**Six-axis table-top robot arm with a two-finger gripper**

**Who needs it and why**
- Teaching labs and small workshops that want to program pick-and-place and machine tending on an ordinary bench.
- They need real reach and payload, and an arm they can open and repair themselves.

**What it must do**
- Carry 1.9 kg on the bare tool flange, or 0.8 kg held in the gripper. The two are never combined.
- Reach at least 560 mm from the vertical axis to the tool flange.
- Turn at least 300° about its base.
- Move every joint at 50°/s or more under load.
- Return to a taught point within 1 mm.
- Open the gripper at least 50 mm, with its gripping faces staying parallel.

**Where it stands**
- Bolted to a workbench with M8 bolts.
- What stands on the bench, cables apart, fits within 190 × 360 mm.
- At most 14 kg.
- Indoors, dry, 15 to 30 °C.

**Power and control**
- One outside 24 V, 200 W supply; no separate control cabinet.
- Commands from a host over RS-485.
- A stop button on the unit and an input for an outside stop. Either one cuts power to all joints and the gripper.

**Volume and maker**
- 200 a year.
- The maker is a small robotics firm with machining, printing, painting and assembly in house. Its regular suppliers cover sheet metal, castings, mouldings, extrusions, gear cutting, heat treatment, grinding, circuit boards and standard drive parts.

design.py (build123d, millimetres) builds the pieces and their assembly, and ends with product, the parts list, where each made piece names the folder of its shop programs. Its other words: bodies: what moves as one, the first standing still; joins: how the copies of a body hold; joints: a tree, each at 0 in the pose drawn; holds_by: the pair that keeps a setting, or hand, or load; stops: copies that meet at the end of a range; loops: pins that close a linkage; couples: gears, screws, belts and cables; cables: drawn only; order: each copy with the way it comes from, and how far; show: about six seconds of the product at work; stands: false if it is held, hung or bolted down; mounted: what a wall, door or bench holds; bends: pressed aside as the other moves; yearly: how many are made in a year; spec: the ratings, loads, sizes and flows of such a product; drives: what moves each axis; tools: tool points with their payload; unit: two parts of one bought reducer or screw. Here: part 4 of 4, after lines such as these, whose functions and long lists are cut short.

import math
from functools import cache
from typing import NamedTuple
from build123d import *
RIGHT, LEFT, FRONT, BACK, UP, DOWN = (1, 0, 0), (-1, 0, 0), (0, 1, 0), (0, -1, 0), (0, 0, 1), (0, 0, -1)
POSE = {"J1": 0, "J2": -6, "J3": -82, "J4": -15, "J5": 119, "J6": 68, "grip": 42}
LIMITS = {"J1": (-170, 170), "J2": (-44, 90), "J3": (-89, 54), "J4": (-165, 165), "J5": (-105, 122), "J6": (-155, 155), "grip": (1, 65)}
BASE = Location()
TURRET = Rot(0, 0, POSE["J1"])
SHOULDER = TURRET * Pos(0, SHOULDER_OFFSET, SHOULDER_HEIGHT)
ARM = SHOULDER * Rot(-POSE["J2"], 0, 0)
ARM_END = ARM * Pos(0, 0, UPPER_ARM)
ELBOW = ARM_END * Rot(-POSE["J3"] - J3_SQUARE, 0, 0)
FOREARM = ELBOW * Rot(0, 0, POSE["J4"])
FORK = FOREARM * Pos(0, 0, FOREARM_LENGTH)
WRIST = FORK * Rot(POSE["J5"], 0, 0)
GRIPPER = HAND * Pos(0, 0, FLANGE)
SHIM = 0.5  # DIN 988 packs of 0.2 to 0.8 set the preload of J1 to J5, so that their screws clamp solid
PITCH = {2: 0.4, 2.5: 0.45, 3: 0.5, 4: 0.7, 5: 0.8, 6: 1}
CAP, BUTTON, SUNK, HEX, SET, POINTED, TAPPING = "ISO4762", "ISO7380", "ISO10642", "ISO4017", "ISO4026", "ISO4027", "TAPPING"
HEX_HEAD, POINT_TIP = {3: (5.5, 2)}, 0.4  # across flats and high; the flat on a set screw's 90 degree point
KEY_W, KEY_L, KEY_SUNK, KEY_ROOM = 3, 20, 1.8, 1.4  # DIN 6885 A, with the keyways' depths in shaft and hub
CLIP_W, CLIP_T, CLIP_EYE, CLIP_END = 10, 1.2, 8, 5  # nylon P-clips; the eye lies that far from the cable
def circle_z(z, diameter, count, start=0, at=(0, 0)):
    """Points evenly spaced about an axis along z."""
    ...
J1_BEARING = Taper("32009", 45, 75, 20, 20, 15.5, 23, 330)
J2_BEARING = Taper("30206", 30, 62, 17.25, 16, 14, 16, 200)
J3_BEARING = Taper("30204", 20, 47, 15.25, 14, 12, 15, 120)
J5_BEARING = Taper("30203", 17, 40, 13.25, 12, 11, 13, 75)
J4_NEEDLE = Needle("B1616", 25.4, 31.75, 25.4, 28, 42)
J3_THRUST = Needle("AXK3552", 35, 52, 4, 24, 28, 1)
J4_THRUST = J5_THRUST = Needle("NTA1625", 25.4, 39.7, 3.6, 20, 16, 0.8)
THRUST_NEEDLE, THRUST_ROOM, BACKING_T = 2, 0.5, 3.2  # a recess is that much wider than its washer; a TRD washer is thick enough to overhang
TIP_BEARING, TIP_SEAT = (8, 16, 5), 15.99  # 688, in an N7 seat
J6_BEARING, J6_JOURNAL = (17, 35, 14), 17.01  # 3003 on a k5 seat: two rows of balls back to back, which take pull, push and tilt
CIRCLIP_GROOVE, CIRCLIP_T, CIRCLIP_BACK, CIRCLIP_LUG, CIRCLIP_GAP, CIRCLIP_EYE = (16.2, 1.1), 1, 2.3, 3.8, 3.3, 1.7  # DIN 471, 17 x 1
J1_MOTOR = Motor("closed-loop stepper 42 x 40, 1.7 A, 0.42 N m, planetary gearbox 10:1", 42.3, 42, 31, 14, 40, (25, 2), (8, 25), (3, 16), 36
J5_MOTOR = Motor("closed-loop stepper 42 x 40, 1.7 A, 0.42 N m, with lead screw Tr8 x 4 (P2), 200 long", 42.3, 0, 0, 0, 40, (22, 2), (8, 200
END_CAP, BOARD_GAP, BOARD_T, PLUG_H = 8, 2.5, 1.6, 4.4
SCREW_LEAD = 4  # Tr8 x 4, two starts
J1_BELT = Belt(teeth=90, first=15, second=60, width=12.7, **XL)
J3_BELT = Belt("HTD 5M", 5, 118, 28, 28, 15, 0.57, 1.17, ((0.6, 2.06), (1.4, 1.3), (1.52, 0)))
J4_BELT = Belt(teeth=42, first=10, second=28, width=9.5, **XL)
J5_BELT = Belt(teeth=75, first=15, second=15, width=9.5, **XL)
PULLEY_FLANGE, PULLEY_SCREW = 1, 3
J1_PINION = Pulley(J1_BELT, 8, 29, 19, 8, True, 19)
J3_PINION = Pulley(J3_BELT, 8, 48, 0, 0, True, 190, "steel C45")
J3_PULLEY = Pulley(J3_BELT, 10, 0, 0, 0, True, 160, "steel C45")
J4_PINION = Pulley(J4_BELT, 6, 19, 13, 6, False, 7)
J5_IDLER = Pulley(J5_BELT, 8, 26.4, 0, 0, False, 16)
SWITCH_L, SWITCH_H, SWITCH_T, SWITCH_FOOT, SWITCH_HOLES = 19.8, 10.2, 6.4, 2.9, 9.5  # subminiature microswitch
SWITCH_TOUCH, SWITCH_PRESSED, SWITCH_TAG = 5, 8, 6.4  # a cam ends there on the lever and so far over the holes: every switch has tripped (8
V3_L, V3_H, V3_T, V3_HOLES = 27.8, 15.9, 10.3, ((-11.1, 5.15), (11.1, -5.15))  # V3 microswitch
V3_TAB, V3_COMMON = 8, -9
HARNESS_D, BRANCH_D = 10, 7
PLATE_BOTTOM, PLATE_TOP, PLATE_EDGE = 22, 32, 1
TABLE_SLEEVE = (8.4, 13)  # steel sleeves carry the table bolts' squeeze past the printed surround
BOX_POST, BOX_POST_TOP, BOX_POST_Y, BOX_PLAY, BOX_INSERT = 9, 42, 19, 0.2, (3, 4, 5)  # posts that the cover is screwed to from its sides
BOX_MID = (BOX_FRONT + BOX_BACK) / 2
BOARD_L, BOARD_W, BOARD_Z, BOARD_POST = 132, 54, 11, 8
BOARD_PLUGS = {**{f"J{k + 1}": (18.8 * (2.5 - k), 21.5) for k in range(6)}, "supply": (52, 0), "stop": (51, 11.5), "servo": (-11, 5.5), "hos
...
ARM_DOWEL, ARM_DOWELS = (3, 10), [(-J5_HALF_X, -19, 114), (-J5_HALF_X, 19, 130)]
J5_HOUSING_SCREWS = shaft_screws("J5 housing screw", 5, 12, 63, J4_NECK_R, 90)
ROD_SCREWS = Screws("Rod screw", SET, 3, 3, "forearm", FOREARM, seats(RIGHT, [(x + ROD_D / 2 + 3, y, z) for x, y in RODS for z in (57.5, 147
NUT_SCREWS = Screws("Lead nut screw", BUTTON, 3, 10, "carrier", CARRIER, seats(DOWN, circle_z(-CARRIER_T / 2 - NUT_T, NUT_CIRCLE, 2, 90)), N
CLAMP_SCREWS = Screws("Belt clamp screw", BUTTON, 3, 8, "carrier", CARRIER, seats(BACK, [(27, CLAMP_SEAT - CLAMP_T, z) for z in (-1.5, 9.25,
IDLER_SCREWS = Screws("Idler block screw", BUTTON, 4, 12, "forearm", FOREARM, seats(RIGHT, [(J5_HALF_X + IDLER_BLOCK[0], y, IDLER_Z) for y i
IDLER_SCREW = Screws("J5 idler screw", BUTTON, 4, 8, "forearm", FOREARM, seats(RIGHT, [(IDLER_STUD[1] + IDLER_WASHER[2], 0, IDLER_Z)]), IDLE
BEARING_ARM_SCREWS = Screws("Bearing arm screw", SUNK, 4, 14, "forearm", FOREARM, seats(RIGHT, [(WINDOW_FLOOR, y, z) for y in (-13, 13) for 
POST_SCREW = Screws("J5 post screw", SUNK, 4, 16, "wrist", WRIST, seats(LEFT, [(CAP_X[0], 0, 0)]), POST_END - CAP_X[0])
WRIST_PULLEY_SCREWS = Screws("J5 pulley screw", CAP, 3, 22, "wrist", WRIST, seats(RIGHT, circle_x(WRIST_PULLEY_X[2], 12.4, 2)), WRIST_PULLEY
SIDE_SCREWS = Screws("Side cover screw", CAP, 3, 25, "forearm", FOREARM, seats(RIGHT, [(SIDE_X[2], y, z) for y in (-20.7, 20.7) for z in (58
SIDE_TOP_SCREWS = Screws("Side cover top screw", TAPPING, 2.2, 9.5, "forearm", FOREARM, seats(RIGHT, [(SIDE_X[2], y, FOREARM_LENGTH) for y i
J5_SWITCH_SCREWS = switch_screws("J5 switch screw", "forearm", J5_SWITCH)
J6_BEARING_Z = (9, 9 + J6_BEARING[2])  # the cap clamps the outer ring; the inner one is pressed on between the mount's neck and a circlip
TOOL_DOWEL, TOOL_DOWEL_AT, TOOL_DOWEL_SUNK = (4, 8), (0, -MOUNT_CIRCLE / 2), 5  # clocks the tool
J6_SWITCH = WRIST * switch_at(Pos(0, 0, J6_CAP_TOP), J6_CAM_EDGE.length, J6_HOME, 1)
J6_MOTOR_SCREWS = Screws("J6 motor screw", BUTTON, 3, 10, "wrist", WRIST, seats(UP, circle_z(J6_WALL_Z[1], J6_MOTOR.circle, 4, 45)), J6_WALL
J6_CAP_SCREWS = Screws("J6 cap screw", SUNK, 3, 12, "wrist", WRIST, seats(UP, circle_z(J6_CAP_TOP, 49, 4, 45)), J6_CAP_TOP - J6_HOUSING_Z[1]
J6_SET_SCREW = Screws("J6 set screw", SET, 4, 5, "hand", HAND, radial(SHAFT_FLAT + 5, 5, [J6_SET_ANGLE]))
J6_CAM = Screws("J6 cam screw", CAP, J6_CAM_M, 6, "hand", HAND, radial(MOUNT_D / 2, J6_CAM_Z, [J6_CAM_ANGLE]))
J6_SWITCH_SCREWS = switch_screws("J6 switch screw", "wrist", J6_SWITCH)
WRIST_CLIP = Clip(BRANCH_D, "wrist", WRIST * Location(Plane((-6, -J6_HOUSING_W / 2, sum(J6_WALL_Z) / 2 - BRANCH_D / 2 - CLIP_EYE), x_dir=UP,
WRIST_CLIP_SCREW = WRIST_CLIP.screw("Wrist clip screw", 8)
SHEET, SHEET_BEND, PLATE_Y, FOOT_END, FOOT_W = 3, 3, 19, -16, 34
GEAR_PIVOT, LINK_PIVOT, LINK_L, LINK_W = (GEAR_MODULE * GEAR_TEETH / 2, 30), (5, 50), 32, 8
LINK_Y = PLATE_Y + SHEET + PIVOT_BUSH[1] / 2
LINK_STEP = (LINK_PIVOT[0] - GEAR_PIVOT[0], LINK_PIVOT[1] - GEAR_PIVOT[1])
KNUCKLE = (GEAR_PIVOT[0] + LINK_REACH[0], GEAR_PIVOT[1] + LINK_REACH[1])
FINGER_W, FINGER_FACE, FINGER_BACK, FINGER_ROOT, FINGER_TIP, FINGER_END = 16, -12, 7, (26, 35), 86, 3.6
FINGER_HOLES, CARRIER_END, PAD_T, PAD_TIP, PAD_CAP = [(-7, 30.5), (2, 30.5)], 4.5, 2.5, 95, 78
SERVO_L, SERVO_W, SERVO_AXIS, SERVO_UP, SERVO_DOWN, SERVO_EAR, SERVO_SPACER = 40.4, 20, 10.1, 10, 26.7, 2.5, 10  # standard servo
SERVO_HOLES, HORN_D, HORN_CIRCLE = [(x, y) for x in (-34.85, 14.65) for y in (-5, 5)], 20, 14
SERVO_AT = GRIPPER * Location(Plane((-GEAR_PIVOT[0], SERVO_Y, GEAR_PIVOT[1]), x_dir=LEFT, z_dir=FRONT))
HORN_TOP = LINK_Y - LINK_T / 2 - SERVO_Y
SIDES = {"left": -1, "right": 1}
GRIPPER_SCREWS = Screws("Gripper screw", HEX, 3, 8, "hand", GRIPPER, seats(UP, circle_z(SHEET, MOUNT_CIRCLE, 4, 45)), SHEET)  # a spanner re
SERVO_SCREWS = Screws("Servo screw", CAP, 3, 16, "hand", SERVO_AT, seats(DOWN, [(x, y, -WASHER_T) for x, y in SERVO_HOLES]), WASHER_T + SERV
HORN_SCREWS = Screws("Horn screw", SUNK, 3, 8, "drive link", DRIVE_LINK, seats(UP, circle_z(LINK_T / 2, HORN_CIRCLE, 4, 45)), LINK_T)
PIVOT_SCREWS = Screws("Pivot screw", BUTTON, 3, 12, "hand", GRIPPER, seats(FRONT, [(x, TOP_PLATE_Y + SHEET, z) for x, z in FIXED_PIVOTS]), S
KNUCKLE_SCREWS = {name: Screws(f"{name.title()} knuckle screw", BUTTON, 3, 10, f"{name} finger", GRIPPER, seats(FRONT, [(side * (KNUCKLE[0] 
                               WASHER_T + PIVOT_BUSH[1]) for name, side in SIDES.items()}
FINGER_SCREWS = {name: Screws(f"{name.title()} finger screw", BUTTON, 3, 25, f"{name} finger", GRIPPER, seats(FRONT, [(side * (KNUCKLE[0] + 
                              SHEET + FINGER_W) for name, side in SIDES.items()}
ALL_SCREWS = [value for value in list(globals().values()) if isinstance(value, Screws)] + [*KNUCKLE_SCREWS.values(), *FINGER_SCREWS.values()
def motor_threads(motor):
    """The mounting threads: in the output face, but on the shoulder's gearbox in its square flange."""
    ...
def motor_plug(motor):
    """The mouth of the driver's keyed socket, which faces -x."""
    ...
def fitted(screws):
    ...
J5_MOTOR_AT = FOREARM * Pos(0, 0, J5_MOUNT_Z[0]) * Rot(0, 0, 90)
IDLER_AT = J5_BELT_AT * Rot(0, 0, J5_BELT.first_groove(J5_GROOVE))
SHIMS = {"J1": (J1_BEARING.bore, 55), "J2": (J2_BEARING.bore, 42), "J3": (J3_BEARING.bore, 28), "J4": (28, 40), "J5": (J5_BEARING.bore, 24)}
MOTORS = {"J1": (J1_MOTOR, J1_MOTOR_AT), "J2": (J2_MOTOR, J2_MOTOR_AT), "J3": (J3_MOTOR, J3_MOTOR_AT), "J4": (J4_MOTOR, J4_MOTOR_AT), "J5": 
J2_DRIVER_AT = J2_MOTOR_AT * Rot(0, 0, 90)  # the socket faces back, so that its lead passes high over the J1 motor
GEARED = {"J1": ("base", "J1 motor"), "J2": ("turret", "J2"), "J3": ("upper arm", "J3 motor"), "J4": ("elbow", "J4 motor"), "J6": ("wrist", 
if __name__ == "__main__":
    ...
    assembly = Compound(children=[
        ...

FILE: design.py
        *fitted(J5_MOUNT_SCREWS),  # J5 mount screw
        *fitted(J5_MOTOR_SCREWS),  # J5 motor screw
        *fitted(J4_CAM),  # J4 cam screw
        *fitted(J4_SWITCH_SCREWS),  # J4 switch screw
        *fitted(ELBOW_CLIP_SCREW),  # Elbow clip screw
        *fitted(J5_HOUSING_SCREWS),  # J5 housing screw
        *fitted(ROD_SCREWS),  # Rod screw
        *fitted(NUT_SCREWS),  # Lead nut screw
        *fitted(CLAMP_SCREWS),  # Belt clamp screw
        *fitted(IDLER_SCREWS),  # Idler block screw
        *fitted(IDLER_SCREW),  # J5 idler screw
        *fitted(BEARING_ARM_SCREWS),  # Bearing arm screw
        *fitted(POST_SCREW),  # J5 post screw
        *fitted(WRIST_PULLEY_SCREWS),  # J5 pulley screw
        *fitted(SIDE_SCREWS),  # Side cover screw
        *fitted(SIDE_TOP_SCREWS),  # Side cover top screw
        *fitted(J5_SWITCH_SCREWS),  # J5 switch screw
        *fitted(J6_MOTOR_SCREWS),  # J6 motor screw
        *fitted(J6_CAP_SCREWS),  # J6 cap screw
        *fitted(J6_SET_SCREW),  # J6 set screw
        *fitted(J6_CAM),  # J6 cam screw
        *fitted(J6_SWITCH_SCREWS),  # J6 switch screw
        *fitted(WRIST_CLIP_SCREW),  # Wrist clip screw
        *fitted(GRIPPER_SCREWS),  # Gripper screw
        *fitted(SERVO_SCREWS),  # Servo screw
        *fitted(HORN_SCREWS),  # Horn screw
        *fitted(PIVOT_SCREWS),  # Pivot screw
        *fitted(KNUCKLE_SCREWS["left"]),  # Left knuckle screw
        *fitted(KNUCKLE_SCREWS["right"]),  # Right knuckle screw
        *fitted(FINGER_SCREWS["left"]),  # Left finger screw
        *fitted(FINGER_SCREWS["right"]),  # Right finger screw
    ])


# ================================================================ the product
RED, DARK, BLACK = "#c8123c paint", "#4a4d52 plastic", "#26282b plastic"
ALUMINIUM, SHEET_METAL = "aluminium 6061-T6", "aluminium 5052-H32"
MOTOR_PARTS = ("head", "stator", "end cap", "driver", "socket")


def made(material, finish, *names):
    return {name: {"folder": name.lower().replace(" ", "_"), "material": material, "finish": finish} for name in names}


def bought(name, material, finish, grams, **more):
    return {"bought": name, "material": material, "finish": finish, "grams": grams, **more}


def thread(male, d, pitch, start, end):
    return {"male": male, "d": d, "pitch": pitch, "from": list(start), "to": list(end)}


def copies(name, count):
    return [f"{name}-{k + 1}" for k in range(count)]


def one(*names):
    return [f"{name}-1" for name in names]


def motor_case(axis):
    return one(*[f"{axis} motor {part}" for part in MOTOR_PARTS]) + one("J1 motor lid") * (axis == "J1")


def motor_pieces(axis, motor):
    gearbox, stepper, shaft = motor.grams
    ends, board = ("aluminium", "#2c6b47 plastic") if axis in ("J1", "J6") else ("black paint", "black plastic")
    mounting = [thread(False, motor.m, PITCH[motor.m], (x, y, z), (x, y, z - motor.tapped)) for x, y, z in motor_threads(motor)]
    return {f"{axis} motor head": bought(motor.name, "steel", "blackened steel", gearbox + 0.15 * stepper, threads=mounting),
            f"{axis} motor stator": bought(motor.name, "laminated steel", "black paint", 0.5 * stepper),
            **({f"{axis} motor rotor": bought(motor.name, "steel", "bright steel", 0.2 * stepper)} if motor.gear_l else {}),
            f"{axis} motor end cap": bought(motor.name, "die-cast aluminium", ends, 0.15 * stepper),
            f"{axis} motor driver": bought(motor.name, "FR4", board, 14),
            f"{axis} motor socket": bought(motor.name, "PA6", "white plastic", 1),
            f"{axis} motor shaft": bought(motor.name, "steel", "bright steel", shaft + 0.2 * stepper * (not motor.gear_l))}


def taper_pieces(axis, bearing):
    name = f"taper roller bearing {bearing.code}, {bearing.bore} x {bearing.outside} x {bearing.width}"
    return {f"{axis} bearing {part}": bought(name, "bearing steel 100Cr6", "ground steel", round(share * bearing.grams)) for part, share in (("cup", 0.35), ("cone", 0.65))}


def needle_pieces(axis, bearing):
    name = f"needle roller bearing {bearing.code}, drawn cup, {bearing.bore} x {bearing.outside} x {bearing.width}"
    return {f"{axis} {part}": bought(name, "bearing steel 100Cr6", "bright steel", bearing.grams / 2) for part in ("needle cup", "needles")}


def thrust_pieces(axis, bearing, washers="two washers"):
    name = f"needle thrust bearing {bearing.code} with {washers}, {bearing.bore} x {bearing.outside} x {bearing.width}"
    return {f"{axis} thrust {part}": bought(name, "bearing steel 100Cr6", "bright steel", round(bearing.grams / 3)) for part in ("washer", "cage")}


def pulley_piece(pulley):
    belt = pulley.belt
    tapped = [] if pulley is J5_IDLER else [thread(False, PULLEY_SCREW, PITCH[PULLEY_SCREW], *[(round(radius, 2), 0, pulley.screw_z) for radius in pulley.screw_thread])]
    kind = "timing pulley" if tapped else "toothed idler with ball bearings"
    name = f"{kind} {belt.form}, {belt.first} teeth, {belt.width} mm belt, bore {pulley.bore}" + ", keyway" * pulley.keyed + ", no flanges" * (not pulley.flange)
    return bought(name, pulley.material, "blackened steel" if "steel" in pulley.material else "aluminium", pulley.grams, threads=tapped)


def belt_piece(belt, finish="black rubber"):
    length, cords = belt.teeth * belt.pitch, "polyurethane with steel cords" if belt.form == "XL" else "glass cords"
    return bought(f"timing belt {belt.form}, {cords}, {belt.width} wide, endless, {length:.0f} long, {belt.teeth} teeth", "polyurethane rubber" if belt.form == "XL" else "rubber", finish,
                  round(0.003 * length * belt.width), flexible=True)


def clip_piece(d):
    return bought(f"nylon P-clip {d} mm, {CLIP_W} wide, M4, black", "PA6", "black plastic", 0.8)


def key_piece(length):
    return bought(f"parallel key DIN6885 A {KEY_W} x {KEY_W} x {length}, steel C45", "steel C45", "bright steel", round(0.07 * length, 1))


def screw_piece(screws):
    size = f"{screws.m}x{screws.length}"
    if screws.standard == POINTED:
        return bought(f"set screw ISO 4027 M{size}, cone point, 45H", "alloy steel 12.9", "blackened steel", round(0.0045 * screws.m**2 * screws.length, 1),
                      threads=[thread(True, screws.m, PITCH[screws.m], (0, 0, 0), (0, 0, (screws.m - POINT_TIP) / 2 - screws.length))])
    return {"bought": f"{screws.standard} {size}" if screws.standard == TAPPING else f"{screws.standard} M{size}", "finish": "stainless steel" if screws.body.endswith(("hand", "finger", "link")) and screws.standard != SET or screws is J2_FLANGE_SCREWS else "blackened steel"}


def screws_of(body):
    return [copy for screws in ALL_SCREWS if screws.body == body for copy in copies(screws.name, len(screws.seats))]


def point(frame, at=(0, 0, 0)):
    return [round(value, 4) for value in (frame * Pos(*at)).position]


def heading(frame, way):
    return [round(value, 6) for value in (frame * Pos(*way)).position - frame.position]


def hinge(name, on, moves, frame, way, at=(0, 0, 0), limits=None, **more):
    travel = {"range": [limit - POSE[limits] for limit in LIMITS[limits]]} if limits else {}
    return {"name": name, "type": "hinge", "on": on, "moves": moves, "at": point(frame, at), "axis": heading(frame, way), **travel, **more}


def put(names, frame=BASE, way=UP, travel=60):
    return {"put": names, "from": heading(frame, way), "travel": travel}


def built(name, steps, frame=BASE, way=UP, travel=60):
    """A group that is built aside and then put on."""
    return [{"group": name, "steps": steps}, put([f"@{name}"], frame, way, travel)]


def first(*names):
    return {"put": list(names)}


def wound(name):
    return {"put": one(name), "in_place": "wound"}  # an endless belt is laid on slack, over the pulley without flanges, and then tightened


def screw_in(*sets):
    """One step for the screws of a set that go in the same way."""
    steps = []
    for screws in sets:
        ways = {}
        for copy, place in zip(copies(screws.name, len(screws.seats)), screws.places()):
            ways.setdefault(tuple(heading(place, UP)), []).append(copy)
        steps += [{"put": names, "from": list(way), "travel": screws.length + screws.sink + 8} for way, names in ways.items()]
    return steps


def cup(axis, k=1):
    return [f"{axis} bearing cup-{k}"]


def cone(axis, k=1):
    return [f"{axis} bearing cone-{k}"]


def thrust_set(axis):
    return [f"{axis} thrust washer-1", f"{axis} thrust cage-1", f"{axis} thrust washer-2"]


def motor_unit(axis):
    return motor_case(axis) + one(f"{axis} motor shaft") + one(f"{axis} motor rotor") * (axis in GEARED)


def switch(k):
    return [f"Home switch-{k}", f"Home switch lever-{k}"]


def cable(d, finish, *stations):
    """A cable through stations of (body, frame, point), each with its direction in that frame if it must keep one."""
    places = [Vector(point(frame, at)) for _, frame, at, *_ in stations]
    runs = [(b - a).normalized() for a, b in zip(places, places[1:])]
    ways = [Vector(heading(frame, way[0])) if way else before + after for (_, frame, _, *way), before, after in zip(stations, runs[:1] + runs, runs + runs[-1:])]
    return {"d": d, "finish": finish, "through": [[station[0], [round(v, 2) for v in place], [round(v, 3) for v in way.normalized()]] for station, place, way in zip(stations, places, ways)]}


def plug(axis, body):
    """The end of a lead, in a driver's socket."""
    motor, frame = MOTORS[axis]
    x, y, z = motor_plug(motor)
    return body, J2_DRIVER_AT if axis == "J2" else frame, (x + 3, y, z), RIGHT


def tags(place, body):
    """The end of a lead, on a home switch's tags."""
    return body, place, (0.8, -SWITCH_FOOT - SWITCH_TAG, SWITCH_T / 2), FRONT


BASE_STEPS = [
    first("Base plate-1"),
    *built("J1 bearings", [first("J1 housing-1"), put(cup("J1", 1), BASE, DOWN, 30), put(cup("J1", 2), BASE, UP, 30),
                           *built("J1 spindle", [first("J1 spindle-1"), put(cone("J1", 1), BASE, UP, 80)], BASE, DOWN, 100), put(cone("J1", 2), BASE, UP, 30)]),
    *screw_in(J1_HOUSING_SCREWS), put(one("J1 pulley"), BASE, DOWN, 20), *screw_in(J1_PULLEY_SCREWS),
    *built("J1 drive", [first("J1 motor mount-1"), put(motor_unit("J1")), *screw_in(J1_MOTOR_SCREWS), put(one("J1 pinion"), BASE, DOWN, 30), *screw_in(J1_PINION_SCREW)]),
    *screw_in(J1_MOUNT_SCREWS), put(one("J1 tension block")), *screw_in(BLOCK_SCREWS), wound("J1 belt"), *screw_in(J1_TENSION_SCREWS),
    put(one("J1 switch", "J1 switch lever"), BASE, UP, 70), *screw_in(J1_SWITCH_SCREWS),
    *built("surround", [first("Base surround-1"), put(copies("Table bolt sleeve", 4), BASE, DOWN, 30)], BASE, DOWN, 40), *screw_in(SURROUND_SCREWS),
    *built("tray", [first("Box tray-1"), put(["Box insert-1", "Box insert-2"], BASE, LEFT, 10), put(["Box insert-3"], BASE, RIGHT, 10)], BASE, BACK, 40), *screw_in(TRAY_SCREWS),
    put(one("Controller board"), BASE, UP, 110), *screw_in(BOARD_SCREWS),
    put(one("Supply socket", "Host socket"), BASE, LEFT, 20), put(copies("Socket nut", 2), BASE, RIGHT, 15), put(copies("Cable gland", 2), BASE, FRONT, 15), put(copies("Gland nut", 2), BASE, BACK, 10),
    *built("box", [first("Box cover-1"), put(one("Stop switch", "Stop button"), BASE, BACK, 45), put(one("Stop switch nut"), BASE, FRONT, 38), put(one("Label"), BASE, (0, -1, 1), 10)], BASE, UP, 120),
    *screw_in(BOX_SCREWS)]

TURRET_STEPS = [
    first("J2 housing-1"), put(cup("J2", 1), TURRET, LEFT, 25), put(cup("J2", 2), TURRET, RIGHT, 25), *screw_in(J2_STOP),
    *built("upper arm", [first("Upper arm-1"), *built("J2 spindle", [first("J2 spindle-1"), *screw_in(J2_KEY_SCREW)], ARM, LEFT), *screw_in(J2_FLANGE_SCREWS), put(cone("J2", 1), ARM, RIGHT, 50)], TURRET, LEFT),
    put(cone("J2", 2), TURRET, RIGHT, 25), put(one("J2 shim"), TURRET, RIGHT), put(one("J2 tension ring"), TURRET, RIGHT), *screw_in(RING_SCREWS), put(switch(1), TURRET, RIGHT), *screw_in(J2_SWITCH_SCREWS),
    *built("platform", [first("Platform-1"), put(copies("J2 dowel", 2)), put(one("Cable saddle")), *screw_in(SADDLE_SCREWS, J1_CAM)], TURRET, DOWN, 30), *screw_in(J2_HOUSING_SCREWS),
    *built("J2 drive", [first(*motor_unit("J2")), put(one("J2 motor support"), TURRET, LEFT, 100), *screw_in(J2_MOTOR_SCREWS)], TURRET, RIGHT, 100),
    *screw_in(SUPPORT_SCREWS), put(one("J2 motor spacer"), TURRET, BACK, 80), *screw_in(TIE_SCREWS)]

WRIST_STEPS = [
    first("J6 housing-1"), put(motor_unit("J6"), WRIST, DOWN), *screw_in(J6_MOTOR_SCREWS),
    *built("flange", [first("Gripper mount-1"), put(one("Tool dowel"), WRIST, UP, 10), *screw_in(J6_SET_SCREW), put(one("J6 bearing outer ring", "J6 bearing inner ring"), WRIST, DOWN, 30),
                      put(one("J6 circlip"), WRIST, DOWN, 15)], WRIST, UP, 30),
    put(one("J6 bearing cap"), WRIST, UP, 30), *screw_in(J6_CAP_SCREWS, J6_CAM), put(switch(4), WRIST), *screw_in(J6_SWITCH_SCREWS),
    put(one("J5 pulley"), WRIST, RIGHT), *screw_in(WRIST_PULLEY_SCREWS), put(thrust_set("J5"), WRIST, LEFT)]

FOREARM_STEPS = [
    first("J5 housing-1"), put(copies("Bearing arm dowel", 2), FOREARM, LEFT),
    *built("bearing arm", [first("J6 bearing arm-1"), put(cup("J5"), FOREARM, LEFT)], FOREARM, LEFT), *screw_in(BEARING_ARM_SCREWS),
    *built("carrier", [first("J5 carrier-1"), put(["Carrier bush-1", "Carrier bush-2"], FOREARM, DOWN), put(["Carrier bush-3", "Carrier bush-4"], FOREARM), put(one("J5 trip pin"), FOREARM, LEFT),
                       put(one("Lead nut"), FOREARM, DOWN), *screw_in(NUT_SCREWS)], FOREARM, RIGHT),
    put(copies("Guide rod", 2), FOREARM, UP, ROD_L + 5), *screw_in(ROD_SCREWS), put(one("Tip bearing outer ring", "Tip bearing inner ring"), FOREARM),
    put(one("J5 switch", "J5 switch lever"), FOREARM, LEFT), *screw_in(J5_SWITCH_SCREWS),
    *built("wrist", WRIST_STEPS, FOREARM, RIGHT, 80), put(cone("J5"), FOREARM, LEFT), put(one("J5 shim"), FOREARM, LEFT), put(one("J5 cap"), FOREARM, LEFT), *screw_in(POST_SCREW),
    put(one("J5 idler block"), FOREARM, RIGHT), *screw_in(IDLER_SCREWS), put(one("J5 idler"), FOREARM, RIGHT), put(one("J5 idler washer"), FOREARM, RIGHT), *screw_in(IDLER_SCREW),
    wound("J5 belt"), put(one("J5 belt clamp"), FOREARM, BACK), *screw_in(CLAMP_SCREWS)]

ELBOW_STEPS = [
    first("J4 housing-1"), put(one("J4 needle cup", "J4 needles"), ELBOW, DOWN), put(["J4 needle cup-2", "J4 needles-2"], ELBOW, UP),
    *built("J3 spindle", [first("J3 spindle-1"), *built("J3 shaft", [first("J3 drive shaft-1"), put(one("J3 spindle key"), ELBOW)], ELBOW, LEFT), *screw_in(J3_SHAFT_SCREW)], ELBOW, LEFT), *screw_in(J3_FLANGE_SCREWS),
    *built("J4 bracket", [first("J4 motor mount-1"), put(one("J3 cam pin"), ELBOW, LEFT)], ELBOW, FRONT), *screw_in(J4_MOUNT_SCREWS), put(motor_unit("J4"), ELBOW, DOWN), *screw_in(J4_MOTOR_SCREWS), put(one("J4 pinion"), ELBOW), *screw_in(J4_PINION_SCREW),
    put(switch(3), ELBOW, RIGHT), *screw_in(J4_SWITCH_SCREWS),
    *built("J5 drive", [first("J5 motor mount-1"), put(motor_unit("J5"), FOREARM, DOWN, 210), *screw_in(J5_MOTOR_SCREWS, J4_CAM),
                        *built("J4 shaft", [first("J4 shaft-1"), put(one("J4 sleeve"), FOREARM, UP, 110)], FOREARM, UP, 210), *screw_in(J5_MOUNT_SCREWS),
                        put(one("J4 thrust washer", "J4 thrust cage"), FOREARM, UP, 190), put(one("J4 backing washer"), FOREARM, UP, 190)], FOREARM, DOWN, 190),
    put(one("J4 shim"), FOREARM, UP, 130), put(["J4 backing washer-2"], FOREARM, UP, 130), put(["J4 thrust cage-2", "J4 thrust washer-2"], FOREARM, UP, 130),
    put(one("J4 hub"), FOREARM, UP, 130), *screw_in(J4_HUB_SCREWS), wound("J4 belt"),
    *built("forearm", FOREARM_STEPS, FOREARM, UP, 110), *screw_in(J5_HOUSING_SCREWS),  # the lead screw is turned into its nut as the forearm goes on
    put(one("Side spacer"), FOREARM, RIGHT), put(one("Side cover"), FOREARM, RIGHT), *screw_in(SIDE_SCREWS, SIDE_TOP_SCREWS), put(thrust_set("J3"), ELBOW, LEFT, 70)]

ARM_STEPS = [
    put(one("J3 bearing housing"), ARM, RIGHT), *screw_in(J3_CUP_SCREWS), put(cup("J3"), ARM, LEFT), put(switch(2), ARM, RIGHT), *screw_in(J3_SWITCH_SCREWS, J3_STOP),
    put(one("J3 motor mount"), ARM, RIGHT), *screw_in(J3_MOUNT_SCREWS), put(motor_unit("J3"), ARM, RIGHT), *screw_in(J3_MOTOR_SCREWS),
    *built("elbow", ELBOW_STEPS, ARM, RIGHT, 80), put(cone("J3"), ARM, LEFT), put(one("J3 shim"), ARM, LEFT), put(one("J3 retainer"), ARM, LEFT), *screw_in(RETAINER_SCREWS),
    put(one("J3 key"), ELBOW, UP, 6), put(one("J3 pulley"), ARM, LEFT), *screw_in(J3_PULLEY_SCREW),
    put(one("Arm cover spacer"), ARM, LEFT), *screw_in(SPACER_SCREWS),
    # The belt goes on with its pinion, since the spacer's bosses leave it no way over the flange; the set screw is tightened afterwards, between the runs.
    *built("J3 belt drive", [first("J3 pinion-1"), *screw_in(J3_PINION_SCREW), wound("J3 belt")], ARM, LEFT),
    put(one("Arm cover"), ARM, LEFT), *screw_in(COVER_SCREWS)]

GRIPPER_STEPS = [
    first("Gripper base-1"),
    put(copies("Servo spacer", 4), GRIPPER, BACK), put(one("Servo", "Servo output"), GRIPPER, BACK), put(copies("Washer", 4), GRIPPER, BACK), *screw_in(SERVO_SCREWS),
    put(copies("Pivot bush", 3), GRIPPER, FRONT, 20), put(one("Drive link"), GRIPPER, FRONT, 20), *screw_in(HORN_SCREWS), put(one("Toothed link"), GRIPPER, FRONT, 20), put(copies("Guide link", 2), GRIPPER, FRONT, 20),
    put(one("Gripper top plate"), GRIPPER, FRONT, 20), *screw_in(PIVOT_SCREWS),
    *[step for k, side in enumerate(SIDES, 1) for step in (
        *built(f"{side} finger", [first(f"Finger-{k}"), put([f"Finger pad-{k}"], GRIPPER), put([f"Finger carrier-{k}"], GRIPPER, FRONT), *screw_in(FINGER_SCREWS[side]),
                                  *[put([f"{name}-{2 * k - 1}", f"{name}-{2 * k}"], GRIPPER, BACK) for name in ("Finger washer", "Finger nut")]], GRIPPER, UP),
        put([f"Pivot bush-{2 * k + 2}", f"Pivot bush-{2 * k + 3}"], GRIPPER, FRONT, 20), put([f"Washer-{2 * k + 3}", f"Washer-{2 * k + 4}"], GRIPPER, FRONT, 20), *screw_in(KNUCKLE_SCREWS[side]))]]

TOOL_STEPS = [*built("gripper", GRIPPER_STEPS, GRIPPER),  # its screws come in sideways under the servo, the far ones first
              *[{"put": [f"Gripper screw-{k}"], "path": [heading(GRIPPER, (0, 0, GRIPPER_SCREWS.length + 1)), heading(GRIPPER, (2 * FOOT_W, 0, 0))]} for k in (2, 3, 1, 4)]]

CLIP_STEPS = [step for name, screw in (("Harness clip-1", SADDLE_CLIP_SCREW), ("Harness clip-2", ELBOW_CLIP_SCREW), ("Branch clip-1", DECK_CLIP_SCREW), ("Branch clip-2", WRIST_CLIP_SCREW))
              for step in (put([name], screw.frame, UP, 15), *screw_in(screw))]

# Rails: 24 V, 8.25 A from an outside supply that limits its own current, by two pins a pole of the supply socket; a 10 A fuse guards against a larger one.
# The stop button and the host's stop loop, behind a 250 mA fuse, hold the relay and the soft-start transistor in series that feed the motor rail;
# let go, both open, and the rail lies on a 2.2 ohm resistor. No joint has a brake, so the arm then sinks against its motors, and is homed again.
# One converter makes 6.5 V, 3 A for the servo (2.6 A stalled) from the motor rail, so that the stop cuts it too; another makes 3.3 V, 0.5 A for the controller from the supply.
# Each axis has one lead from its own fuse and plug on the board: motor rail, 0 V, step, direction, alarm and home. The fuses are 2.5 A (J2, on AWG 24),
# 2 A (J1, J3, J5) and 1 A (J4, J6, all on AWG 26). The driver on the motor's tail holds the encoder, pulls the alarm line if it falls behind, and gives
# 1.7 A (J1, J5), 2.8 A (J2), 2 A (J3), 0.67 A (J4) or 0.8 A (J6) a phase. The home wire and 0 V go on to that axis's switch.
# The servo's lead is AWG 22, 0.2 ohm out and back, and leaves it 6 V when stalled.
# The leads run together in braided sleeves: J1 and J2 through the lower gland, J3 to J6 and the servo through the upper one. They are threaded
# through glands and ducts with bare crimped contacts, which then snap into the plugs. Between gland, clips and ducts each joint has a free loop.
BRAID, WIRE = "#7a1a22 plastic", "black plastic"
AXIS_LEAD, J2_LEAD, SERVO_LEAD, SUPPLY_LEAD, SWITCH_LEAD, LOWER_D = 3.5, 4, 3, 2.5, 2, 8.5
PLUG_TOP = BOARD_Z + BOARD_T + 7


def on(body, frame, *points):
    return [(body, frame, at) for at in points]


def board_plug(use, way=UP, aside=0):
    """The end of a lead, in its plug on the board."""
    x, y = BOARD_PLUGS[use]
    return "base", BASE, (x, BOX_MID + y + aside, PLUG_TOP), way


def gland(k, *depths):
    return [("base", GLANDS[k], (0, 0, z), UP) for z in depths]


def clipped(clip, way):
    """Where a sleeve enters and leaves its clip."""
    return [(clip.body, clip.place, (0, side * way[1] * CLIP_W / 2, clip.d / 2 + CLIP_T), way) for side in (-1, 1)]


def arm_duct(z):
    return "upper arm", ARM, (*HARNESS_AT, z), UP


def spout(angle):
    return "forearm", FOREARM * Pos(DUCT_AT[0], SPOUT_Y, SPOUT_Z) * Rot(-angle, 0, 0), (0, SPOUT_R, 0), UP


UPPER_SLEEVE, LOWER_SLEEVE = (gland(k, -GLAND_THREAD - 4, GLAND_L) for k in (0, 1))
BASE_FORK, ARM_FORK = gland(1, GLAND_L + 14)[0], arm_duct(HARNESS_Z[0] - 12)
DUCT_FOOT, DUCT_TOP = spout(SPOUT_ANGLE), ("forearm", FOREARM * Pos(RAMP_X, DUCT_AT[1], RAMP_Z) * Rot(0, RAMP_ANGLE, 0), (-SPOUT_R, 0, 0), UP)
DECK_FORK, ELBOW_FORK, WRIST_FORK = clipped(DECK_CLIP, BACK), clipped(ELBOW_CLIP, FRONT), clipped(WRIST_CLIP, FRONT)

CABLES = [
    cable(AXIS_LEAD, WIRE, board_plug("J1"), *on("base", BASE, (38, -191, 41), (20, -200, 55), (26, -218, 62), (44, -217, 57)), LOWER_SLEEVE[0]),
    cable(J2_LEAD, WIRE, board_plug("J2"), *on("base", BASE, (22, -194, 41), (12, -210, 60), (27, -226, 65), (46, -215, 56)), LOWER_SLEEVE[0]),
    *[cable(SERVO_LEAD if use == "servo" else AXIS_LEAD, WIRE, board_plug(use), *on("base", BASE, (BOARD_PLUGS[use][0] / 2, BOX_MID + 6, 68), (32, BOX_MID - 6, 88)), UPPER_SLEEVE[0])
      for use in ("J3", "J4", "J5", "J6", "servo")],
    cable(HARNESS_D, BRAID, *UPPER_SLEEVE, *on("base", BASE, (58, -111, 72), (94, -107, 50), (115, -140, 51), (98, -167, 75), (63, -149, 102), (48, -109, 126), (32, -74, 141)),
          *clipped(SADDLE_CLIP, FRONT), *on("turret", TURRET, (-76, -44, 130), (-104, -25, 144), (-99, 10, 165), (-82, 26, 194)), ARM_FORK, *map(arm_duct, HARNESS_Z),
          *on("elbow", ELBOW, (-78, -55, 24), (-70, -66, 45), (-51, -66, 59), (-29, -56, 61)), *ELBOW_FORK),
    cable(LOWER_D, BRAID, *LOWER_SLEEVE, BASE_FORK),
    cable(BRANCH_D, BRAID, BASE_FORK, *on("base", BASE, (62, -106, 43), (97, -93, 26), (119, -127, 25), (93, -144, 51), (67, -119, 72), (55, -80, 98), (47, -52, 108)), *DECK_FORK),
    cable(AXIS_LEAD, BRAID, BASE_FORK, *on("base", BASE, (41, -120, 66), (30, -134, 86), (16, -154, 94), (-4, -171, 104), (-22, -164, 121)), plug("J1", "base")),
    cable(AXIS_LEAD, BRAID, BASE_FORK, *on("base", BASE, (44, -117, 59), (33, -100, 74), (18, -85, 87), (-7, -71, 84), (-16, -70, 64), (-3, -74, 41), (20, -75, 36), (35, -61, 46)),
          ("base", J1_SWITCH, (V3_COMMON, -V3_H / 2 - V3_TAB, V3_T / 2), FRONT)),
    cable(J2_LEAD, BRAID, DECK_FORK[1], *on("turret", TURRET, (47, 17, 128), (70, 16, 153), (95, 6, 166), (123, 11, 170)), plug("J2", "turret")),  # without slack, high over the J1 motor
    cable(SWITCH_LEAD, WIRE, DECK_FORK[1], *on("turret", TURRET, (40, 16, 115), (36, 63, 114), (30, 80, 113), (11, 93, 117)), tags(J2_SWITCH, "turret")),
    cable(AXIS_LEAD, BRAID, ARM_FORK[:3], *on("upper arm", ARM, (-44, -42, 56), (0, -34, 58), (42, -32, 50)), plug("J3", "upper arm")),
    cable(SWITCH_LEAD, WIRE, ARM_FORK[:3], *on("upper arm", ARM, (-44, -40, 76), (-34, -36, 112), (-37, -16, 160), (-37, -26, 220)), tags(J3_SWITCH, "upper arm")),
    cable(BRANCH_D, BRAID, ELBOW_FORK[1], *on("elbow", ELBOW, (50, -15, 30), (62, 1, 9), (55, -4, -15), (34, -28, -20), (17, -55, -8)), *on("forearm", FOREARM, (27, -70, 12), (31, -70, 46)),
          DUCT_FOOT, spout(SPOUT_ANGLE / 2), spout(0), ("forearm", FOREARM, (*DUCT_AT, RAMP_Z), UP), DUCT_TOP, *on("forearm", FOREARM, (57, -36, 162), (58, -47, 180), (43, -51, 193)),
          *on("wrist", WRIST, (25, -4, 50), (18, -21, 35), (22, -29, 16), (16, -28, -4)), *WRIST_FORK),  # the wrist draws it into the fork, ahead of its motor
    cable(AXIS_LEAD, BRAID, ELBOW_FORK[1], *on("elbow", ELBOW, (40, -16, 14), (38, -1, -3), (37, 21, -29), (31, 44, -57)), plug("J4", "elbow")),
    cable(SWITCH_LEAD, WIRE, ELBOW_FORK[1], *on("elbow", ELBOW, (34, -20, 22), (29, -6, 6)), tags(J4_SWITCH, "elbow")),
    cable(AXIS_LEAD, BRAID, arm_duct(HARNESS_Z[1]), *on("elbow", ELBOW, (-54, -55, 13), (-27, -58, 15), (2, -48, 5), (16, -41, -22), (-4, -47, -49), (-15, -50, -83)), plug("J5", "forearm")),
    cable(SWITCH_LEAD, WIRE, DUCT_FOOT, ("forearm", FOREARM, (DUCT_AT[0], DUCT_AT[1] - BRANCH_R, BRANCH_Z), FRONT), *[("forearm", FOREARM, (x, DUCT_AT[1], BRANCH_Z), LEFT) for x in (DUCT_AT[0] - BRANCH_R, DUCT_X[0])],
          *on("forearm", FOREARM, (-24, -28, 63), (-34, -10, 72)), tags(J5_SWITCH, "forearm")),
    cable(AXIS_LEAD, WIRE, WRIST_FORK[1], *on("wrist", WRIST, (-21, -28, -19), (-14, -32, -40), (-9, -37, -53), (-3, -32, -62)), plug("J6", "wrist")),
    cable(SWITCH_LEAD, WIRE, WRIST_FORK[1], *on("wrist", WRIST, (-21, -33, -5), (-16, -44, 11), (-9, -47, 22)), tags(J6_SWITCH, "wrist")),
    cable(SERVO_LEAD, WIRE, WRIST_FORK[1], *on("wrist", WRIST, (-21, -37, -12), (-13, -56, -10), (2, -65, 4), (11, -62, 24), (10, -52, 44), (7, -45, 55)), ("hand", SERVO_AT, (SERVO_AXIS, 0, 5 - SERVO_DOWN), LEFT)),
    *[cable(SUPPLY_LEAD, finish, ("base", SOCKETS["Supply"], (side * 3.8, 0, -12), DOWN), *on("base", BASE, *way), board_plug("supply", DOWN, 2.5 * side))
      for side, finish, way in ((1, "red plastic", ((52, -207, 60), (49, -219, 52), (50, -215, 36))), (-1, WIRE, ((53, -207, 55), (52, -221, 52), (52, -223, 39))))],
    cable(AXIS_LEAD, WIRE, ("base", SOCKETS["Host"], (0, 0, -12), DOWN), *on("base", BASE, (31, -203, 97), (-4, -209, 103), (-33, -210, 85), (-45, -206, 54)), board_plug("host", DOWN)),
    cable(SWITCH_LEAD, "red plastic", ("base", BUTTON_AT, (0, 0, -37), DOWN), *on("base", BASE, (37, -200, 73), (29, -221, 74), (9, -237, 73), (-12, -237, 60), (-3, -232, 39), (28, -221, 40), (42, -208, 42)),
          board_plug("stop", DOWN)),  # long enough to stand the cover beside the tray
]

product = {
    "name": "Six-axis table-top robot arm with gripper",
    "yearly": 200,
    "pieces": {
        **made(ALUMINIUM, RED, "Base plate", "J1 housing", "J1 motor mount", "J1 tension block", "Platform", "J2 housing", "J2 motor support", "J2 spindle", "J2 tension ring", "Upper arm", "J3 motor mount",
               "J3 bearing housing", "J3 spindle", "J4 housing", "J4 motor mount", "J5 motor mount", "J5 housing", "J6 bearing arm", "J5 cap", "J6 housing", "J6 bearing cap", "Gripper mount"),
        **made(ALUMINIUM, "aluminium", "J1 spindle", "J1 pulley", "J3 retainer", "J4 shaft", "J4 hub", "J5 carrier", "J5 belt clamp", "J5 idler block", "J5 pulley"),
        **made("steel C45", "blackened steel", "J3 drive shaft"),
        **made("bearing steel 100Cr6", "ground steel", "J4 sleeve"),
        **made("phosphor bronze", "bronze", "Pivot bush"),
        **made("PETG", "#c8123c plastic", "Base surround", "Box tray", "J2 motor spacer"),
        **made("PETG", DARK, "Box cover", "Arm cover", "Arm cover spacer"),
        **made("PETG", BLACK, "Cable saddle", "Side spacer", "Side cover"),
        **made("PET", "white plastic", "Label"),
        **made(SHEET_METAL, "#4b4e53 paint", "Gripper base", "Gripper top plate", "Guide link", "Finger carrier"),
        **made(ALUMINIUM, "#4b4e53 paint", "Drive link", "Toothed link"),
        **made("TPU", "#1c47b8 plastic", "Finger"),
        **made("rubber", "#e8352c rubber", "Finger pad"),
        **made("FR4", "green plastic", "Controller board"),
        **{name: piece for axis, (motor, _) in MOTORS.items() for name, piece in motor_pieces(axis, motor).items()},
        "J1 motor lid": bought(J1_MOTOR.name, "ABS", "#6c6e76 plastic", 2),
        **taper_pieces("J1", J1_BEARING), **taper_pieces("J2", J2_BEARING), **taper_pieces("J3", J3_BEARING), **taper_pieces("J5", J5_BEARING),
        **needle_pieces("J4", J4_NEEDLE),
        **thrust_pieces("J3", J3_THRUST), **thrust_pieces("J4", J4_THRUST, "one washer"), **thrust_pieces("J5", J5_THRUST),
        "J4 backing washer": bought(f"thrust washer TRD1625, hardened, {J4_THRUST.bore} x {J4_THRUST.outside} x {BACKING_T}", "bearing steel 100Cr6", "ground steel", 18),
        **{f"J6 bearing {ring} ring": bought("double row angular contact ball bearing 3003 2RS, {} x {} x {}".format(*J6_BEARING), "bearing steel 100Cr6", "ground steel", 27) for ring in ("outer", "inner")},
        "J6 circlip": bought("shaft circlip DIN 471 17 x 1, groove {} x {}".format(*CIRCLIP_GROOVE), "spring steel", "blackened steel", 0.83, flexible=True),
        **{f"Tip bearing {ring} ring": bought("deep groove ball bearing 688 ZZ, {} x {} x {}".format(*TIP_BEARING), "bearing steel 100Cr6", "ground steel", 2) for ring in ("outer", "inner")},
        "J1 pinion": pulley_piece(J1_PINION), "J3 pinion": pulley_piece(J3_PINION), "J3 pulley": pulley_piece(J3_PULLEY), "J4 pinion": pulley_piece(J4_PINION), "J5 idler": pulley_piece(J5_IDLER),
        "J1 belt": belt_piece(J1_BELT), "J3 belt": belt_piece(J3_BELT), "J4 belt": belt_piece(J4_BELT, "#85878a rubber"), "J5 belt": belt_piece(J5_BELT),
        "Lead nut": bought(J5_MOTOR.name, "brass", "brass", 14),
        "Guide rod": bought(f"linear shaft {ROD_D} h6 x {ROD_L}, hardened", "bearing steel 100Cr6", "ground steel", 21),
        "Carrier bush": bought("wrapped composite bush {} x {} x {}".format(ROD_D, *BUSH), "steel", "bronze", 1),
        **{f"{axis} shim": bought(f"shim ring {bore} x {outside} x {SHIM}, steel, DIN 988", "steel", "bright steel", round(0.003 * (outside**2 - bore**2), 1)) for axis, (bore, outside) in SHIMS.items()},
        "Table bolt sleeve": bought("round spacer M8 x {}, bore {}, outside {}, steel".format(PLATE_BOTTOM, *TABLE_SLEEVE), "steel", "zinc steel", 13),
        "Box insert": {"bought": "INSERT M{0}x{2}".format(*BOX_INSERT)}, "Harness clip": clip_piece(HARNESS_D), "Branch clip": clip_piece(BRANCH_D),
        "J3 spindle key": key_piece(J3_KEYS["spindle"][1]), "J3 key": key_piece(J3_KEYS["pulley"][1]),
        "J3 cam pin": {"bought": "ISO2338 {}x{}".format(*J3_CAM_PIN)}, "Tool dowel": {"bought": "ISO2338 {}x{}".format(*TOOL_DOWEL)},
        "J5 trip pin": {"bought": "ISO2338 {}x{}".format(*TRIP_PIN)}, "J5 idler washer": {"bought": "ISO7089 M4"},
        "J2 dowel": {"bought": "ISO2338 {}x{}".format(*J2_DOWEL)}, "Bearing arm dowel": {"bought": "ISO2338 {}x{}".format(*ARM_DOWEL)},
        "J1 switch": bought("lever microswitch V3, long lever trimmed to 44 mm, 5 A 250 V", "PBT", "black plastic", 7),
        "J1 switch lever": bought("lever microswitch V3, long lever trimmed to 44 mm, 5 A 250 V", "stainless steel 301", "stainless steel", 0.4, flexible=True),
        **{name: bought("limit switch KW11, 20 x 10, plain lever, 5 A", "PBT", "#d8d8d4 plastic", 1.6) for name in ("Home switch", "J5 switch")},
        **{f"{name} lever": bought("limit switch KW11, 20 x 10, plain lever, 5 A", "stainless steel 301", "stainless steel", 0.15, flexible=True) for name in ("Home switch", "J5 switch")},
        "Stop switch": bought("panel push button 19 mm, latching, flush, 5 A", "stainless steel 304", "stainless steel", 21.6, threads=[thread(True, BUTTON_D, 1, (0, 0, 0), (0, 0, -16))]),
        "Stop button": bought("panel push button 19 mm, latching, flush, 5 A", "stainless steel 304", "stainless steel", 3.6),
        "Stop switch nut": bought("panel nut M19 x 1", "brass", "nickel", 4.2, threads=[thread(False, BUTTON_D, 1, (0, 0, 0), (0, 0, 3))]),
        **{f"{use} socket": bought(f"GX16 panel socket, {pins} pins, 5 A a pin", "zinc", "nickel", 12, threads=[thread(True, SOCKET_D, 1, (0, 0, 0), (0, 0, 11.5))]) for use, pins in SOCKET_PINS.items()},
        "Socket nut": bought("panel nut M16 x 1", "brass", "nickel", 1.4, threads=[thread(False, SOCKET_D, 1, (0, 0, 0), (0, 0, 2))]),
        "Cable gland": bought("black nylon cable gland M20 x 1.5, for 7 to 11 mm", "PA6", "black plastic", 12, threads=[thread(True, GLAND_D, 1.5, (0, 0, 0), (0, 0, -GLAND_THREAD))]),
        "Gland nut": bought("nylon locknut M20 x 1.5", "PA6", "black plastic", 1.3, threads=[thread(False, GLAND_D, 1.5, (0, 0, 0), (0, 0, 4))]),
        "Servo": bought("hobby servo standard 60 g, digital, 180 deg, 2.4 N m at 6.8 V, with round metal horn", "PA6-GF30", "black plastic", 59),
        "Servo output": bought("hobby servo standard 60 g, digital, 180 deg, 2.4 N m at 6.8 V, with round metal horn", "aluminium", "aluminium", 4,
                               threads=[thread(False, 3, PITCH[3], (x, y, z), (x, y, z - 2.5)) for x, y, z in circle_z(HORN_TOP, HORN_CIRCLE, 4, 45)]),
        "Servo spacer": bought(f"round spacer M3 x {SERVO_SPACER}, bore 3.2, outside 6, aluminium", "aluminium", "aluminium", 0.6),
        "Washer": {"bought": "ISO7089 M3"}, "Finger washer": {"bought": "ISO7089 M3"}, "Finger nut": {"bought": "ISO10511 M3"},
        **{screws.name: screw_piece(screws) for screws in ALL_SCREWS},
    },
    "bodies": {body: parts + screws_of(body) for body, parts in {
        "base": one("Base plate"),
        "stop button": one("Stop button"),
        "J1 pinion": one("J1 motor shaft", "J1 pinion"),
        "turret": one("J1 spindle", "J1 shim", "J1 pulley", "Harness clip", "Branch clip", "Platform", "Cable saddle", "J2 housing", "J2 motor support", "J2 motor spacer")
        + copies("J1 bearing cone", 2) + copies("J2 bearing cup", 2) + copies("J2 dowel", 2) + motor_case("J2") + switch(1),
        "upper arm": one("J2 motor shaft", "J2 spindle", "J2 shim", "J2 tension ring", "Upper arm", "J3 motor mount", "J3 belt", "Arm cover spacer", "Arm cover", "J3 bearing housing", "J3 bearing cup", "J3 thrust washer", "J3 thrust cage")
        + copies("J2 bearing cone", 2) + motor_case("J3") + switch(2),
        "J3 pinion": one("J3 motor shaft", "J3 pinion"),
        "elbow": one("J3 bearing cone", "J3 spindle", "J3 shim", "J3 retainer", "J3 drive shaft", "J3 spindle key", "J3 key", "J3 pulley", "J4 housing", "J4 shim", "J4 motor mount", "J3 cam pin", "J4 belt")
        + ["Harness clip-2", "J3 thrust washer-2"] + copies("J4 backing washer", 2) + copies("J4 needle cup", 2) + copies("J4 needles", 2) + copies("J4 thrust cage", 2) + motor_case("J4") + switch(3),
        "J4 pinion": one("J4 motor shaft", "J4 pinion"),
        "forearm": one("J4 shaft", "J4 sleeve", "J4 hub", "J5 motor mount", "J5 housing", "Tip bearing outer ring", "J5 idler block", "J5 idler washer", "J5 belt", "Side spacer", "Side cover", "J6 bearing arm", "J5 bearing cup",
                       "J5 thrust washer", "J5 thrust cage") + copies("J4 thrust washer", 2) + copies("Guide rod", 2) + copies("Bearing arm dowel", 2) + motor_case("J5") + one("J5 switch", "J5 switch lever"),
        "lead screw": one("J5 motor shaft", "Tip bearing inner ring"),
        "carrier": one("J5 carrier", "Lead nut", "J5 belt clamp", "J5 trip pin") + copies("Carrier bush", 4),
        "idler": one("J5 idler"),
        **{f"{axis} rotor": one(f"{axis} motor rotor") for axis in GEARED},
        "wrist": one("J6 housing", "J6 bearing cap", "J6 bearing outer ring", "J5 bearing cone", "J5 shim", "J5 cap", "J5 pulley") + ["J5 thrust washer-2", "Branch clip-2"] + motor_case("J6") + switch(4),
        "hand": one("J6 motor shaft", "J6 bearing inner ring", "J6 circlip", "Gripper mount", "Tool dowel", "Gripper base", "Gripper top plate", "Servo") + copies("Servo spacer", 4) + copies("Washer", 4) + copies("Pivot bush", 3),
        "drive link": one("Servo output", "Drive link"),
        "toothed link": one("Toothed link"),
        **{f"{side} guide": [f"Guide link-{k}"] for k, side in enumerate(SIDES, 1)},
        **{f"{side} finger": [f"Finger carrier-{k}", f"Finger-{k}", f"Finger pad-{k}"] + [f"{name}-{2 * k + start + n}" for name, start in (("Finger nut", -1), ("Finger washer", -1), ("Pivot bush", 2), ("Washer", 3)) for n in (0, 1)]
           for k, side in enumerate(SIDES, 1)},
    }.items()},
    "joins": [
        ["Label-1", "Box cover-1", "glue"],
        *[[f"Finger pad-{k}", f"Finger-{k}", "glue"] for k in (1, 2)],
        *[[f"{name}-{k}", f"{seat}-1", "press"] for k in (1, 2) for name, seat in (
            ("J1 bearing cup", "J1 housing"), ("J2 bearing cup", "J2 housing"), ("J2 dowel", "Platform"), ("J4 needle cup", "J4 housing"), ("Bearing arm dowel", "J5 housing"))],
        *[[*one(name, seat), "press"] for name, seat in (
            ("J1 bearing cone", "J1 spindle"), ("J2 bearing cone", "J2 spindle"), ("J3 bearing cup", "J3 bearing housing"), ("J5 bearing cup", "J6 bearing arm"), ("J6 bearing inner ring", "Gripper mount"),
            ("Tip bearing outer ring", "J5 housing"), ("J4 sleeve", "J4 shaft"), ("J3 cam pin", "J4 motor mount"), ("J5 trip pin", "J5 carrier"), ("Tool dowel", "Gripper mount"))],
        *[[bush, "J5 carrier-1", "press"] for bush in copies("Carrier bush", 4)],  # bushes and pins (m6) are sold oversize for reamed holes, and drawn at their nominal size
        *[[sleeve, "Base surround-1", "glue"] for sleeve in copies("Table bolt sleeve", 4)],
        *[[insert, "Box tray-1", "press"] for insert in copies("Box insert", 3)],  # knurled, and melted in with a hot tip
    ],
    "joints": [
        hinge("J1", "base", "turret", BASE, UP, (0, 0, sum(J1_CUPS) / 2), "J1"),
        hinge("J2", "turret", "upper arm", SHOULDER, LEFT, (sum(J2_CUPS) / 2, 0, 0), "J2"),
        hinge("J3", "upper arm", "elbow", ARM_END, LEFT, (J3_CUP_BACK, 0, 0), "J3"),
        hinge("J4", "elbow", "forearm", ELBOW, UP, (0, 0, 0), "J4"),
        hinge("J5", "forearm", "wrist", FORK, RIGHT, (J5_CUP_BACK, 0, 0), "J5"),
        hinge("J6", "wrist", "hand", WRIST, UP, (0, 0, sum(J6_BEARING_Z) / 2), "J6"),
        hinge("grip", "hand", "drive link", GRIPPER, BACK, (-GEAR_PIVOT[0], LINK_Y, GEAR_PIVOT[1]), "grip"),
        *[hinge(f"{axis} rotor", body, f"{axis} rotor", MOTORS[axis][1], UP) for axis, (body, _) in GEARED.items()],
        hinge("J1 motor", "base", "J1 pinion", J1_MOTOR_AT, UP),
        hinge("J3 motor", "upper arm", "J3 pinion", J3_MOTOR_AT, UP),
        hinge("J4 motor", "elbow", "J4 pinion", J4_MOTOR_AT, UP),
        hinge("J5 motor", "forearm", "lead screw", J5_MOTOR_AT, UP),
        hinge("J5 idler", "forearm", "idler", IDLER_AT, UP),
        {"name": "J5 carrier", "type": "slide", "on": "forearm", "moves": "carrier", "at": point(CARRIER), "axis": heading(FOREARM, UP), "range": [CARRIER_RATE * (limit - POSE["J5"]) for limit in LIMITS["J5"][::-1]]},
        hinge("toothed link", "hand", "toothed link", GRIPPER, BACK, (GEAR_PIVOT[0], LINK_Y, GEAR_PIVOT[1])),
        *[hinge(f"{name} guide", "hand", f"{name} guide", GRIPPER, BACK, (side * LINK_PIVOT[0], LINK_Y, LINK_PIVOT[1])) for name, side in SIDES.items()],
        *[hinge(f"{name} knuckle", link, f"{name} finger", GRIPPER, BACK, (side * KNUCKLE[0], LINK_Y, KNUCKLE[1])) for (name, side), link in zip(SIDES.items(), ("drive link", "toothed link"))],
        {"name": "stop", "type": "slide", "on": "base", "moves": "stop button", "at": point(BUTTON_AT), "axis": list(FRONT), "range": [0, BUTTON_TRAVEL], "holds_by": one("Stop button", "Stop switch")},
    ],
    "stops": [{"joint": "J2", "at": LIMITS["J2"][0] - POSE["J2"], "between": one("J2 tension ring", "J2 stop screw")},
              {"joint": "J3", "at": LIMITS["J3"][1] - POSE["J3"], "between": one("J3 cam pin", "J3 stop screw")}],
    "loops": [{"between": [f"{name} guide", f"{name} finger"], "at": point(GRIPPER, (side * (KNUCKLE[0] + LINK_STEP[0]), LINK_Y, KNUCKLE[1] + LINK_STEP[1])), "axis": heading(GRIPPER, BACK)} for name, side in SIDES.items()],
    "couples": [
        {"follows": "J1 motor", "drive": "J1", "between": one("J1 pinion", "J1 pulley"), "belt": "J1 belt-1"},
        {"follows": "J3 motor", "drive": "J3", "between": one("J3 pinion", "J3 pulley"), "belt": "J3 belt-1"},
        {"follows": "J4 motor", "drive": "J4", "between": one("J4 pinion", "J4 hub"), "belt": "J4 belt-1"},
        {"follows": "J5 idler", "drive": "J5", "between": one("J5 idler", "J5 pulley"), "belt": "J5 belt-1"},
        {"follows": "J5 carrier", "drive": "J5", "ratio": CARRIER_RATE, "between": one("J5 carrier", "J5 pulley"), "belt": "J5 belt-1"},  # the carrier is no wheel, but clamped to the belt's straight run
        {"follows": "J5 motor", "drive": "J5 carrier", "ratio": -360 / SCREW_LEAD, "between": one("J5 motor shaft", "Lead nut"), "unit": True},
        *[{"follows": f"{axis} rotor", "drive": output, "ratio": MOTORS[axis][0].ratio, "between": one(f"{axis} motor rotor", f"{axis} motor shaft"), "unit": True} for axis, (_, output) in GEARED.items()],
        {"follows": "toothed link", "drive": "grip", "ratio": -1, "between": one("Toothed link", "Drive link")},
    ],
    "bends": [one("J1 switch lever", "J1 cam screw"), one("J5 switch lever", "J5 trip pin"),
              *[[f"Home switch lever-{k}", f"{cam}-1"] for k, cam in enumerate(("J2 tension ring", "J3 cam pin", "J4 cam screw", "J6 cam screw"), 1)]],
    # Peak is the stepper's holding torque through 80% (one stage) or 75% (two) of the gearbox and 96% of a belt; J2's and J3's are their gearboxes' limits,
    # and J5's counts 52% for the screw and 80% for the carrier's bushes. Rated is what a stepper on 24 V gives at the stated speed, 55 to 62% of its holding torque.
    "drives": [
        *[{"joint": axis, "by": one(f"{axis} motor stator", f"{axis} motor {'rotor' if axis in GEARED else 'shaft'}"), "rated": rated, "peak": peak, "speed": speed, "brake": False}
          for axis, rated, peak, speed in (("J1", 8, 12.9, 60), ("J2", 25, 37, 60), ("J3", 11.5, 15, 78), ("J4", 2, 3.3, 78), ("J5", 2, 3.2, 78), ("J6", 1.2, 2, 90))],
        {"joint": "grip", "by": one("Servo", "Servo output"), "rated": 0.8, "peak": 2.3, "speed": 300, "brake": False},
    ],
    # The arm carries one of two loads, never both: 1.9 kg on its bare flange (24 N m on J2), or the gripper with 0.8 kg in its pads (20 N m),
    # which 12.5 N a finger hold nearly twice over at a friction of 0.6.
    "tools": [{"on": "Gripper mount-1", "at": point(GRIPPER), "payload_kg": 1.9},
              {"on": "Gripper base-1", "at": point(GRIPPER, (0, PLATE_Y - FINGER_W / 2, KNUCKLE[1] + (FINGER_ROOT[1] + PAD_TIP) / 2)), "payload_kg": 0.8}],
    "cables": CABLES,
    "order": [*BASE_STEPS, put(one("J1 shim"), BASE, UP, 10), *built("turret", TURRET_STEPS, BASE, UP, 40), *screw_in(PLATFORM_SCREWS), *ARM_STEPS, *TOOL_STEPS, *CLIP_STEPS],
    "show": [
        {"move": {"J1": -60, "J2": 30, "J3": 70, "J4": 13, "J5": -150, "J6": -62, "grip": 20}, "seconds": 1.5},
        {"move": {"J2": 62, "J3": 95, "J5": -140}, "seconds": 0.8},
        {"move": {"grip": -30}, "seconds": 0.4},
        {"move": {"J2": 25, "J3": 75}, "seconds": 0.7},
        {"move": {"J1": 60, "J2": 50, "J3": 90, "J4": 100, "J6": 30}, "seconds": 1.6},
        {"move": {"grip": 20}, "seconds": 0.4},
        {"move": {"J1": 0, "J2": 0, "J3": 0, "J4": 0, "J5": 0, "J6": 0, "grip": 0}, "seconds": 1.6},
    ],
    "spec": {"grams": 12500, "volts": 24, "watts": 200},
    "stands": False,
    "mounted": one("Base plate", "Base surround"),  # by four M8 bolts through the bench
}
